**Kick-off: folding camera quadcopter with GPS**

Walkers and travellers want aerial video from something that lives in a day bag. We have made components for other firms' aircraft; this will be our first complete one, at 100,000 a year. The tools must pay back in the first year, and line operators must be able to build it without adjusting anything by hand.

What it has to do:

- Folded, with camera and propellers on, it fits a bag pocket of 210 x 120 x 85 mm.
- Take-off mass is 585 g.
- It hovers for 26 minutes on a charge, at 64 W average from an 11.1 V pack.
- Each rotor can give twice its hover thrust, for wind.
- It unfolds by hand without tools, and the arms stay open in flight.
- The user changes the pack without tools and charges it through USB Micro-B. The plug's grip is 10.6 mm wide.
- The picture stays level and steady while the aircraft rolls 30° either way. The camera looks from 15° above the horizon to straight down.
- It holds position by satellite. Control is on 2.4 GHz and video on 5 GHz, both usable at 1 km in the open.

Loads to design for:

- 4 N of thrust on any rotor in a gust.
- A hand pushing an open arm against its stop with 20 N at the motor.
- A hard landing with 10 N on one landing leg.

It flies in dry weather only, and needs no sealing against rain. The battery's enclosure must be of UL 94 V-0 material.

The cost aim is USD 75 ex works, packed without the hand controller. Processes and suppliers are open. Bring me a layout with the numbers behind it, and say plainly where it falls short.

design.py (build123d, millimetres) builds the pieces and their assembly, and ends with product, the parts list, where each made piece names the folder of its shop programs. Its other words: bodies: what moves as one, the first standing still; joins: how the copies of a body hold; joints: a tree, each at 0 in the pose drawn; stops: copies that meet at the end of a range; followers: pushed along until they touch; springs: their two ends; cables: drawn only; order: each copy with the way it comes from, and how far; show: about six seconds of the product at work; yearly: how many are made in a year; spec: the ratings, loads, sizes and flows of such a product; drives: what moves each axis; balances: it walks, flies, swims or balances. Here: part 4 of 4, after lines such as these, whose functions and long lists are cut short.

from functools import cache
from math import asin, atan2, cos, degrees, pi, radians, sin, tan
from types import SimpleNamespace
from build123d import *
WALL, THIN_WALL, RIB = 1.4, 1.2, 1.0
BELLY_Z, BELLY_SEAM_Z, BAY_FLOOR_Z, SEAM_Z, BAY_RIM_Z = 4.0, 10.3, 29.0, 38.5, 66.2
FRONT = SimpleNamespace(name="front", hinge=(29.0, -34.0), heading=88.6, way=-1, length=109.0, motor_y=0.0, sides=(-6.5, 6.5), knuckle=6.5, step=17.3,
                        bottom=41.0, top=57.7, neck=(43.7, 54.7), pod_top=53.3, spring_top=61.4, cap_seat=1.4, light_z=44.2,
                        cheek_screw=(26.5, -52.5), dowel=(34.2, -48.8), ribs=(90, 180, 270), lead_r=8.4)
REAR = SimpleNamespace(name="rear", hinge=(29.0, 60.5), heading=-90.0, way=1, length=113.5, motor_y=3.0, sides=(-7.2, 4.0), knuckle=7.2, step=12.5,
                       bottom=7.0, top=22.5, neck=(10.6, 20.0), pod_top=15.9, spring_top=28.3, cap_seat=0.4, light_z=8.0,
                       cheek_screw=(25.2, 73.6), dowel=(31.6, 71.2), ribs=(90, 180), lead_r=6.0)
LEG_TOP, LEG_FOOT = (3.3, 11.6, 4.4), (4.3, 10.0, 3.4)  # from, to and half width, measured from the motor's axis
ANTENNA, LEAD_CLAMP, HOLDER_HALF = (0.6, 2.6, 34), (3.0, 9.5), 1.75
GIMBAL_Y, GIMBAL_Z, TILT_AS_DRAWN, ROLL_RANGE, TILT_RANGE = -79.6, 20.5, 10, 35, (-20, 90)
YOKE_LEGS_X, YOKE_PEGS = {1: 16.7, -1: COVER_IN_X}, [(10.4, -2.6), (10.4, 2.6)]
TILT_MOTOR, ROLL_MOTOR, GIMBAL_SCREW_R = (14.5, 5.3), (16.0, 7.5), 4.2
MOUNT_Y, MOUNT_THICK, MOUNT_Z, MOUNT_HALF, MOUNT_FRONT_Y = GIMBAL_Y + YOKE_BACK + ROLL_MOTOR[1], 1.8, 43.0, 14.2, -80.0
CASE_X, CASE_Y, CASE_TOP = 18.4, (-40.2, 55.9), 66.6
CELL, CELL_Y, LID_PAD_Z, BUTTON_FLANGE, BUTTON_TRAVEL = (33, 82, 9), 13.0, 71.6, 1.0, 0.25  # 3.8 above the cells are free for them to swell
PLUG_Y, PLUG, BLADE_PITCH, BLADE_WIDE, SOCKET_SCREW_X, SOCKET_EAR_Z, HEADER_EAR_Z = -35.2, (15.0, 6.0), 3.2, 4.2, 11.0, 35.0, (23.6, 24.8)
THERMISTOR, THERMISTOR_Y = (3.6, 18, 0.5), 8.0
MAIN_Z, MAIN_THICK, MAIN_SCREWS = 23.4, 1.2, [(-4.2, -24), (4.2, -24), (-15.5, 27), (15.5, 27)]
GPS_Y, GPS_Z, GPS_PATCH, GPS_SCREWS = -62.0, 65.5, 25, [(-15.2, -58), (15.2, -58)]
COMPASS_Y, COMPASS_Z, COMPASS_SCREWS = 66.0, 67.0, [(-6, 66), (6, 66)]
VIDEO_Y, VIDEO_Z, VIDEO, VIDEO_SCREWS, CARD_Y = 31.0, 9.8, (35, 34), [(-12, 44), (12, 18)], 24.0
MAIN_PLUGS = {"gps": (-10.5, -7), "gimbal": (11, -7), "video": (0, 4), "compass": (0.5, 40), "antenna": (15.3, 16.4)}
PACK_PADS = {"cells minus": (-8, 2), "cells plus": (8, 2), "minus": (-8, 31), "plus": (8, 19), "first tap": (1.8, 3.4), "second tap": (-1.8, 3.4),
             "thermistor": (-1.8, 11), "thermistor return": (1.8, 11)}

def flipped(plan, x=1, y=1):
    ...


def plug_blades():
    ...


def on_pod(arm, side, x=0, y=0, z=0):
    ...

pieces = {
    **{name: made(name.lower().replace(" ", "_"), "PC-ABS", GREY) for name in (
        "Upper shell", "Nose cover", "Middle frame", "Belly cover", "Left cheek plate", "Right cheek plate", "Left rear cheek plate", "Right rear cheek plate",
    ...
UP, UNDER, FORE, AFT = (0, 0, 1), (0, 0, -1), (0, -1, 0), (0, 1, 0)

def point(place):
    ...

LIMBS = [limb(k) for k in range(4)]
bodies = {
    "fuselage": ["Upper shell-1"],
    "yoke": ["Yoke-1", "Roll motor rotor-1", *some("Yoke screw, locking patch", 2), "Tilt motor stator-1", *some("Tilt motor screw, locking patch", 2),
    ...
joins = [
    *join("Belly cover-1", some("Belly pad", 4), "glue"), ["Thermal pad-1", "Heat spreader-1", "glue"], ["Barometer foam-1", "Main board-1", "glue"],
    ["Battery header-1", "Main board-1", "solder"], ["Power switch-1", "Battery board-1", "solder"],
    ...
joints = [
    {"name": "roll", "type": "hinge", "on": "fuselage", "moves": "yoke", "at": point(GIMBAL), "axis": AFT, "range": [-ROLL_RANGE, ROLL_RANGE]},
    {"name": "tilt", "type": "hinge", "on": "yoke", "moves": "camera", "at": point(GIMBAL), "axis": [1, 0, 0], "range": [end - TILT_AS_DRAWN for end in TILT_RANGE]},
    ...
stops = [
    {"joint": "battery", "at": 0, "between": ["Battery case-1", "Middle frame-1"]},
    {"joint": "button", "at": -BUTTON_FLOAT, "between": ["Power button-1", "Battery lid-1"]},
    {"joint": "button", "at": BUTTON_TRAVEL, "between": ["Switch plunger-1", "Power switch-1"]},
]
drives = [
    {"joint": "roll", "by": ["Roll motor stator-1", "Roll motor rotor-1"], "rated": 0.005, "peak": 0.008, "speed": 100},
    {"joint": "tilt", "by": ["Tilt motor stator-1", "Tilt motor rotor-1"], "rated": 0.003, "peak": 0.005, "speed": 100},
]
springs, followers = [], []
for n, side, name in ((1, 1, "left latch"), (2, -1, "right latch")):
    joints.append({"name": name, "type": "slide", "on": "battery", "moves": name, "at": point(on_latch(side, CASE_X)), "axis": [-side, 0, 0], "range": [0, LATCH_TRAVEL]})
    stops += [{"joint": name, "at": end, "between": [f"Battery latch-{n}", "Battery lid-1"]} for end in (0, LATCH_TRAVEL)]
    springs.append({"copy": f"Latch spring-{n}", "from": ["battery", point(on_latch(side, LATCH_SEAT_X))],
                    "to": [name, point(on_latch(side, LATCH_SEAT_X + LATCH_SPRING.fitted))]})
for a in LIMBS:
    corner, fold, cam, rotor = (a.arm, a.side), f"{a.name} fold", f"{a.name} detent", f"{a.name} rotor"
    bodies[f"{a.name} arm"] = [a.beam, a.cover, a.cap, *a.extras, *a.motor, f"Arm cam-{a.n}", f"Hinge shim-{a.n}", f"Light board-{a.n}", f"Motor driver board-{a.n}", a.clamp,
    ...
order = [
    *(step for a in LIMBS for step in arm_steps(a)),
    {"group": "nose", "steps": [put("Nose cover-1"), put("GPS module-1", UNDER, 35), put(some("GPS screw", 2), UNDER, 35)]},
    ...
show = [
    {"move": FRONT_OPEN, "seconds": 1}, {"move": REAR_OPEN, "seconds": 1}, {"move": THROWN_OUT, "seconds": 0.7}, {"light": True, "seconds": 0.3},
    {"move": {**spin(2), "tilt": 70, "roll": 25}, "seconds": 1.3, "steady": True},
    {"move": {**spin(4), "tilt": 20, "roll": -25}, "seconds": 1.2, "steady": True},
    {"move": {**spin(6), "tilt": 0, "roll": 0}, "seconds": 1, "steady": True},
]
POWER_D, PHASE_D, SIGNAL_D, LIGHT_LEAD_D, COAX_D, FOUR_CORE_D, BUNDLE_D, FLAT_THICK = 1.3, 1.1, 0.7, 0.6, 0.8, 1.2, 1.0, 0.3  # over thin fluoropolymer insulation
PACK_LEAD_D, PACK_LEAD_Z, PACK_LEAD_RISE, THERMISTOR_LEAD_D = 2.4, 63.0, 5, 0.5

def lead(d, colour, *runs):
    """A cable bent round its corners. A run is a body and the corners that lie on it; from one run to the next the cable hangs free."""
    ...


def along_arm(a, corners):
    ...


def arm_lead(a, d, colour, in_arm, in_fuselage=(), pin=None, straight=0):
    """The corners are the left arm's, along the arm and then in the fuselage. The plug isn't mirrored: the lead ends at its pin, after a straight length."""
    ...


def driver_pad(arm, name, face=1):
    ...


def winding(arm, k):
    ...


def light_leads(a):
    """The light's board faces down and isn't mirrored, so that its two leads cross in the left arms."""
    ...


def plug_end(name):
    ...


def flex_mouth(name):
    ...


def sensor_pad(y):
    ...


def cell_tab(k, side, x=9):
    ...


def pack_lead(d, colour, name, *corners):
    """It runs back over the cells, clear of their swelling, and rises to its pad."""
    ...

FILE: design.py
def thermistor_lead(name, side):
    x, z, pad_x, pad_y = side * 0.6, BAY_FLOOR_Z + THIN_WALL + 3 * CELL[2] + THERMISTOR[2] / 2, *PACK_PADS[name]
    return lead(THERMISTOR_LEAD_D, "brown", ("battery", [(x, THERMISTOR_Y - THERMISTOR[1] / 2, z), (x, -24, z + 0.4), (x, -24, 62), (x, pad_y - 1, 62), (pad_x, pad_y, CASE_TOP)]))


FRONT_LEADS = [
    (POWER_D, "red", [driver_pad(FRONT, "plus", -1), (30.2, -4.4, 52.5), (20.9, -4.2, 50.9), (11.8, -1.3, 47.6), (6.2, -2.4, 43.8), (3.9, -4.5, 43.2)],
     [(20.9, -45.6, 43.4), (13.2, -45.9, 42.8), (12.8, -45, 30)], 1, 10.5),
    (POWER_D, "black", [driver_pad(FRONT, "minus", -1), (28.5, -4.4, 45.9), (20.2, -4.2, 46.2), (9.5, -3.6, 47.4), (6.8, -3.5, 44.1), (4.1, -6.3, 42.2)],
     [(21.4, -46.9, 41.1), (15.6, -47.7, 40.5), (13.4, -47.4, 30)], 2, 13),
    (SIGNAL_D, "white", [driver_pad(FRONT, "signal", -1), (29.5, -4.4, 49), (21.5, -4.4, 48.8), (11.9, 1.4, 47.6), (5.8, 0.6, 44), (3, -4, 42.2)],
     [(22, -43.5, 42.6), (12.6, -43.2, 42.6), (12.6, -43, 23), (12.6, -41, 18.5)], 3, 4),
    (PHASE_D, "blue", [driver_pad(FRONT, "U"), (57.3, 3.2, 50.2), (89.4, 2.4, 50.4), (95.4, 0.2, 48.5), (102.2, 1.8, 47.2), winding(FRONT, 1)]),
    (PHASE_D, "black", [driver_pad(FRONT, "V"), (67.3, 2.8, 49.1), (90.2, 2.6, 49.1), (96.1, 0.2, 47.1), (102, -0.1, 47.2), winding(FRONT, 0)]),
    (PHASE_D, "yellow", [driver_pad(FRONT, "W"), (77.3, 2.8, 47.8), (89.8, 2.6, 47.6), (95.4, -1.3, 47.2), (102, -1.3, 47.4), winding(FRONT, -1)]),
]
REAR_LEADS = [
    (POWER_D, "red", [driver_pad(REAR, "plus"), (28.1, 1.8, 17.8), (20.7, 1.8, 18), (13.1, -3.8, 14.5), (5.3, -3.4, 12.3), (1.6, -5.1, 10.5)],
     [(17.1, 63.5, 8.1), (10, 72.1, 6.7)], 1, 18),
    (POWER_D, "black", [driver_pad(REAR, "minus"), (28.9, 1.9, 11.7), (22.2, 1.9, 12.6), (13, 0.2, 13.6), (5.5, -1.1, 12.8), (3.9, -3.1, 8), (1.9, -4.8, 7.9)],
     [(12.9, 61.2, 9.6), (5.6, 66.4, 8.7)], 2, 14),
    (SIGNAL_D, "white", [driver_pad(REAR, "signal"), (29.5, 1.9, 15), (21, 1.9, 14.9), (11, 2, 13.5), (5.4, 0.7, 12), (3.7, -2.9, 7.4), (2.5, -4.5, 6.9)],
     [(17.1, 57.7, 8.4), (5.1, 60.2, 10)], 3, 8),
    (PHASE_D, "blue", [driver_pad(REAR, "U"), (57.3, 1.3, 16.2), (90.8, 1.9, 17.3), (100.5, 1.5, 9.9), (107.2, 3.2, 9.5), winding(REAR, 1)]),
    (PHASE_D, "black", [driver_pad(REAR, "V"), (67.3, 2, 15), (91.2, 0.6, 14.8), (100, 0.4, 11.1), (105.9, 2.4, 9.9), winding(REAR, 0)]),
    (PHASE_D, "yellow", [driver_pad(REAR, "W"), (77.3, 1.2, 13.8), (90, 1.2, 13.7), (100, -0.6, 10.2), (106.5, 1.2, 10.3), winding(REAR, -1)]),
]
LIGHT_WAYS = {("front", "light plus"): [(83, 2.6, 51.6), (90.1, 2.7, 51.7)], ("front", "light minus"): [(83, 2.6, 46.4), (91, 2.6, 46.2)],
              ("rear", "light plus"): [(83, 1, 17.7), (89.6, 1, 17.4)], ("rear", "light minus"): [(83, 1, 12.4), (91, 1, 12.2)]}
LIGHT_WAYS_IN_POD = {
    ("front", 1, "light plus"): [(98.2, 1, 46.6), (101.3, -0.7, 45.6)], ("front", 1, "light minus"): [(100.4, 1.9, 45.7)],
    ("front", -1, "light plus"): [(94.1, 2.7, 46), (100, 2.4, 45.6)], ("front", -1, "light minus"): [(94, -2.4, 45.3), (100, -2.4, 45.6)],
    ("rear", 1, "light plus"): [(99, 2.2, 8.9), (105.1, -0.4, 9.5)], ("rear", 1, "light minus"): [(99, 0.1, 9.3), (102.2, 0.7, 8.4), (104.7, 5.3, 9.6)],
    ("rear", -1, "light plus"): [(100.6, 1.9, 8.4), (104.2, 2.9, 9.1)], ("rear", -1, "light minus"): [(98.5, -0.9, 9.1), (104.5, -0.3, 9.5)],
}
COAX_IN_ARM = [(FRONT.length + LEG_TOP[0] + THIN_WALL + 0.4, 0, ANTENNA[2] + 7), (113.8, 0, 44), (108.5, -2.9, 47.5), (91.6, -4.6, 42.7), (17.7, -4.6, 45.3),
               (16.4, -3.8, 45.5), (9.4, 4.1, 47.1), (6.5, -0.6, 42.4), (3.1, -4.4, 41.1)]
COAX_IN_DUCT = [(22.1, -44.2, 41), (17.3, -44.9, 41.1), (17.3, -44.9, 9.5)]
cables = [
    *(arm_lead(a, *way) for a in LIMBS for way in (FRONT_LEADS if a.front else REAR_LEADS) + light_leads(a)),
    lead(COAX_D, "grey", along_arm(LIMBS[0], COAX_IN_ARM), ("fuselage", [*COAX_IN_DUCT, (15, -20, 8), (11.5, 4, 13.5), (14, 22, 13.4), (14, 26, VIDEO_Z + 1)])),
    lead(COAX_D, "grey", along_arm(LIMBS[1], COAX_IN_ARM), ("fuselage", [*flipped(COAX_IN_DUCT, -1), (-17, -14, 12.5), (-12.6, 4, 19.3), (-13, 12, 19.6),
             (-MAIN_PLUGS["antenna"][0], MAIN_PLUGS["antenna"][1], MAIN_Z - MAIN_THICK - 1.25)])),
    lead(FOUR_CORE_D, "black", ("fuselage", [(0, GPS_Y + 12.5, GPS_Z - 2.1), (0, -44.8, 63.4), (11.7, -44.4, 63.3), (10.7, -45.1, 47.9), (9.8, -46, 36), (8.5, -46, 11),
             (10.5, -6.5, 11), plug_end("gps")])),
    lead(FOUR_CORE_D, "black", ("fuselage", [plug_end("gimbal board"), (9.9, -44.6, 58.6), (-11.6, -44.4, 59.5), (-10.7, -44.6, 48), (-9.8, -44.8, 36), (-8.5, -45, 11),
             (-11, -6.5, 11), plug_end("gimbal")])),
    lead(FOUR_CORE_D, "black", ("fuselage", [plug_end("video"), (0, 4.5, 12.6), (6, -28, 12), (-4, -28, 11), (-1, 4, 9.5), (-1, 8.5, 12.2), plug_end("video module")])),
    lead(FOUR_CORE_D, "black", ("fuselage", [(0, COMPASS_Y - 2, COMPASS_Z - 3.9), (0, 63.5, 13.4), (-0.5, 40.6, 13.2), plug_end("compass")])),
    lead(FLAT_THICK, "black", ("fuselage", [flex_mouth("roll"), (-9.1, -49.6, 58.2), (-2, -49, 55.5), (-2, -49, 49.6), (0, -64.5, 49.6), (0, -64.5, 41.5), (0, -55.7, 41.5),
             (0, MOUNT_Y - 0.6, GIMBAL_Z + ROLL_MOTOR[0] / 2)])),
    lead(FLAT_THICK, "black", ("fuselage", [flex_mouth("tilt"), (1, -48, 58.2), (1, -48, 48.8), (3, -66.6, 48.8), (3, -66.6, 41)]),
         ("yoke", [(3, -66.6, 23), (3, -66.6, 18), (15, -66.6, 20.5), (YOKE_LEGS_X[1] - 0.6, GIMBAL_Y + TILT_MOTOR[0] / 2, GIMBAL_Z)])),
    lead(FLAT_THICK, "black", ("fuselage", [flex_mouth("camera"), (5.6, -82.6, 58.2), (3, -82.6, 48.8), (-1, -68, 48.8), (-1, -68, 41)]),
         ("yoke", [(0, -67.6, 23), (0, -67.6, 17), (-8, -67.6, 17), (-9, -67.6, 26.4), (-13.6, -67.6, 26.4), (-14.1, -70, 25), (-15.2, -76, 21.4),
                   (-15.2, GIMBAL_Y, 21.4), (-12.5, GIMBAL_Y, 21.4)]),
         ("camera", [(-9, GIMBAL_Y, 21.2), (-5.2, GIMBAL_Y, 21.2), sensor_pad(1.5)])),
    lead(BUNDLE_D, "black", ("fuselage", [(5.5, VIDEO_Y - VIDEO[1] / 2 + 0.2, VIDEO_Z + 2.2), (5.5, 10, 12), (5.5, 6, 8.5), (-7, -10, 7.5), (-10.8, -48, 8), (-10.8, -48.2, 36),
             (-10, -49.6, 46.5), (-2, -50.5, 47), (-3, -65.3, 47), (-3, -65.3, 41)]),
         ("yoke", [(0, -65.3, 23), (0, -65.3, 17), (-7, -65.3, 17), (-7.6, -65, 26.5), (-14.3, -66.7, 27.2), (-15.4, -73.3, 22.9), (-16.5, GIMBAL_Y, 19.8), (-12, GIMBAL_Y, 20.1)]),
         ("camera", [(-9.5, GIMBAL_Y, 20.2), (-5.6, GIMBAL_Y, 20.1), sensor_pad(-0.5)])),
    pack_lead(PACK_LEAD_D, "black", "cells minus", cell_tab(0, -1), (-14.4, -30, 42), (-14, -32.5, PACK_LEAD_Z)),
    pack_lead(PACK_LEAD_D, "red", "cells plus", cell_tab(2, 1), (9, -32.5, PACK_LEAD_Z)),
    pack_lead(SIGNAL_D, "blue", "first tap", cell_tab(1, 1, 7), (2.2, -30, 47), (2.2, -30, PACK_LEAD_Z)),
    pack_lead(SIGNAL_D, "yellow", "second tap", cell_tab(2, -1, 7), (-2.2, -30, 56), (-2.2, -30, PACK_LEAD_Z)),
    *(lead(PACK_LEAD_D, "grey", ("battery", [cell_tab(k, side, 10.5), cell_tab(k + 1, side, 10.5)])) for k, side in ((0, 1), (1, -1))),
    *(pack_lead(PACK_LEAD_D, colour, pole, (x, PLUG_Y, BAY_FLOOR_Z + 10), (x, PLUG_Y, PACK_LEAD_Z), (x, 4, PACK_LEAD_Z))
      for pole, colour, x in (("plus", "red", plug_blades()[-1]), ("minus", "black", plug_blades()[0]))),
    thermistor_lead("thermistor", -1), thermistor_lead("thermistor return", 1),
]

# A rotor's thrust at full throttle in a gust, a hand that opens an arm against its stop, and a hard landing on a leg; the right side mirrors the left
loads = [
    *({"on": f"Motor base-{a.n}", "newtons": 4, "way": UP} for a in LIMBS[::2]),
    *({"joint": f"{a.name} fold", "newtons": 20} for a in LIMBS[::2]),
    {"on": "Leg-1", "newtons": 10, "way": UP, "at": point(on_pod(FRONT, 1, sum(LEG_FOOT[:2]) / 2))},
]

product = {
    "name": "Folding GPS camera quadcopter", "yearly": 100000, "pieces": pieces, "bodies": bodies, "joins": joins, "joints": joints, "stops": stops,
    "followers": followers, "springs": springs, "drives": drives, "cables": cables, "order": order, "show": show, "balances": True,
    "spec": {"size": [176, None, 80], "grams": 585, "volts": 11.1, "watts": 64, "run_hours": 0.43, "loads": loads},
}
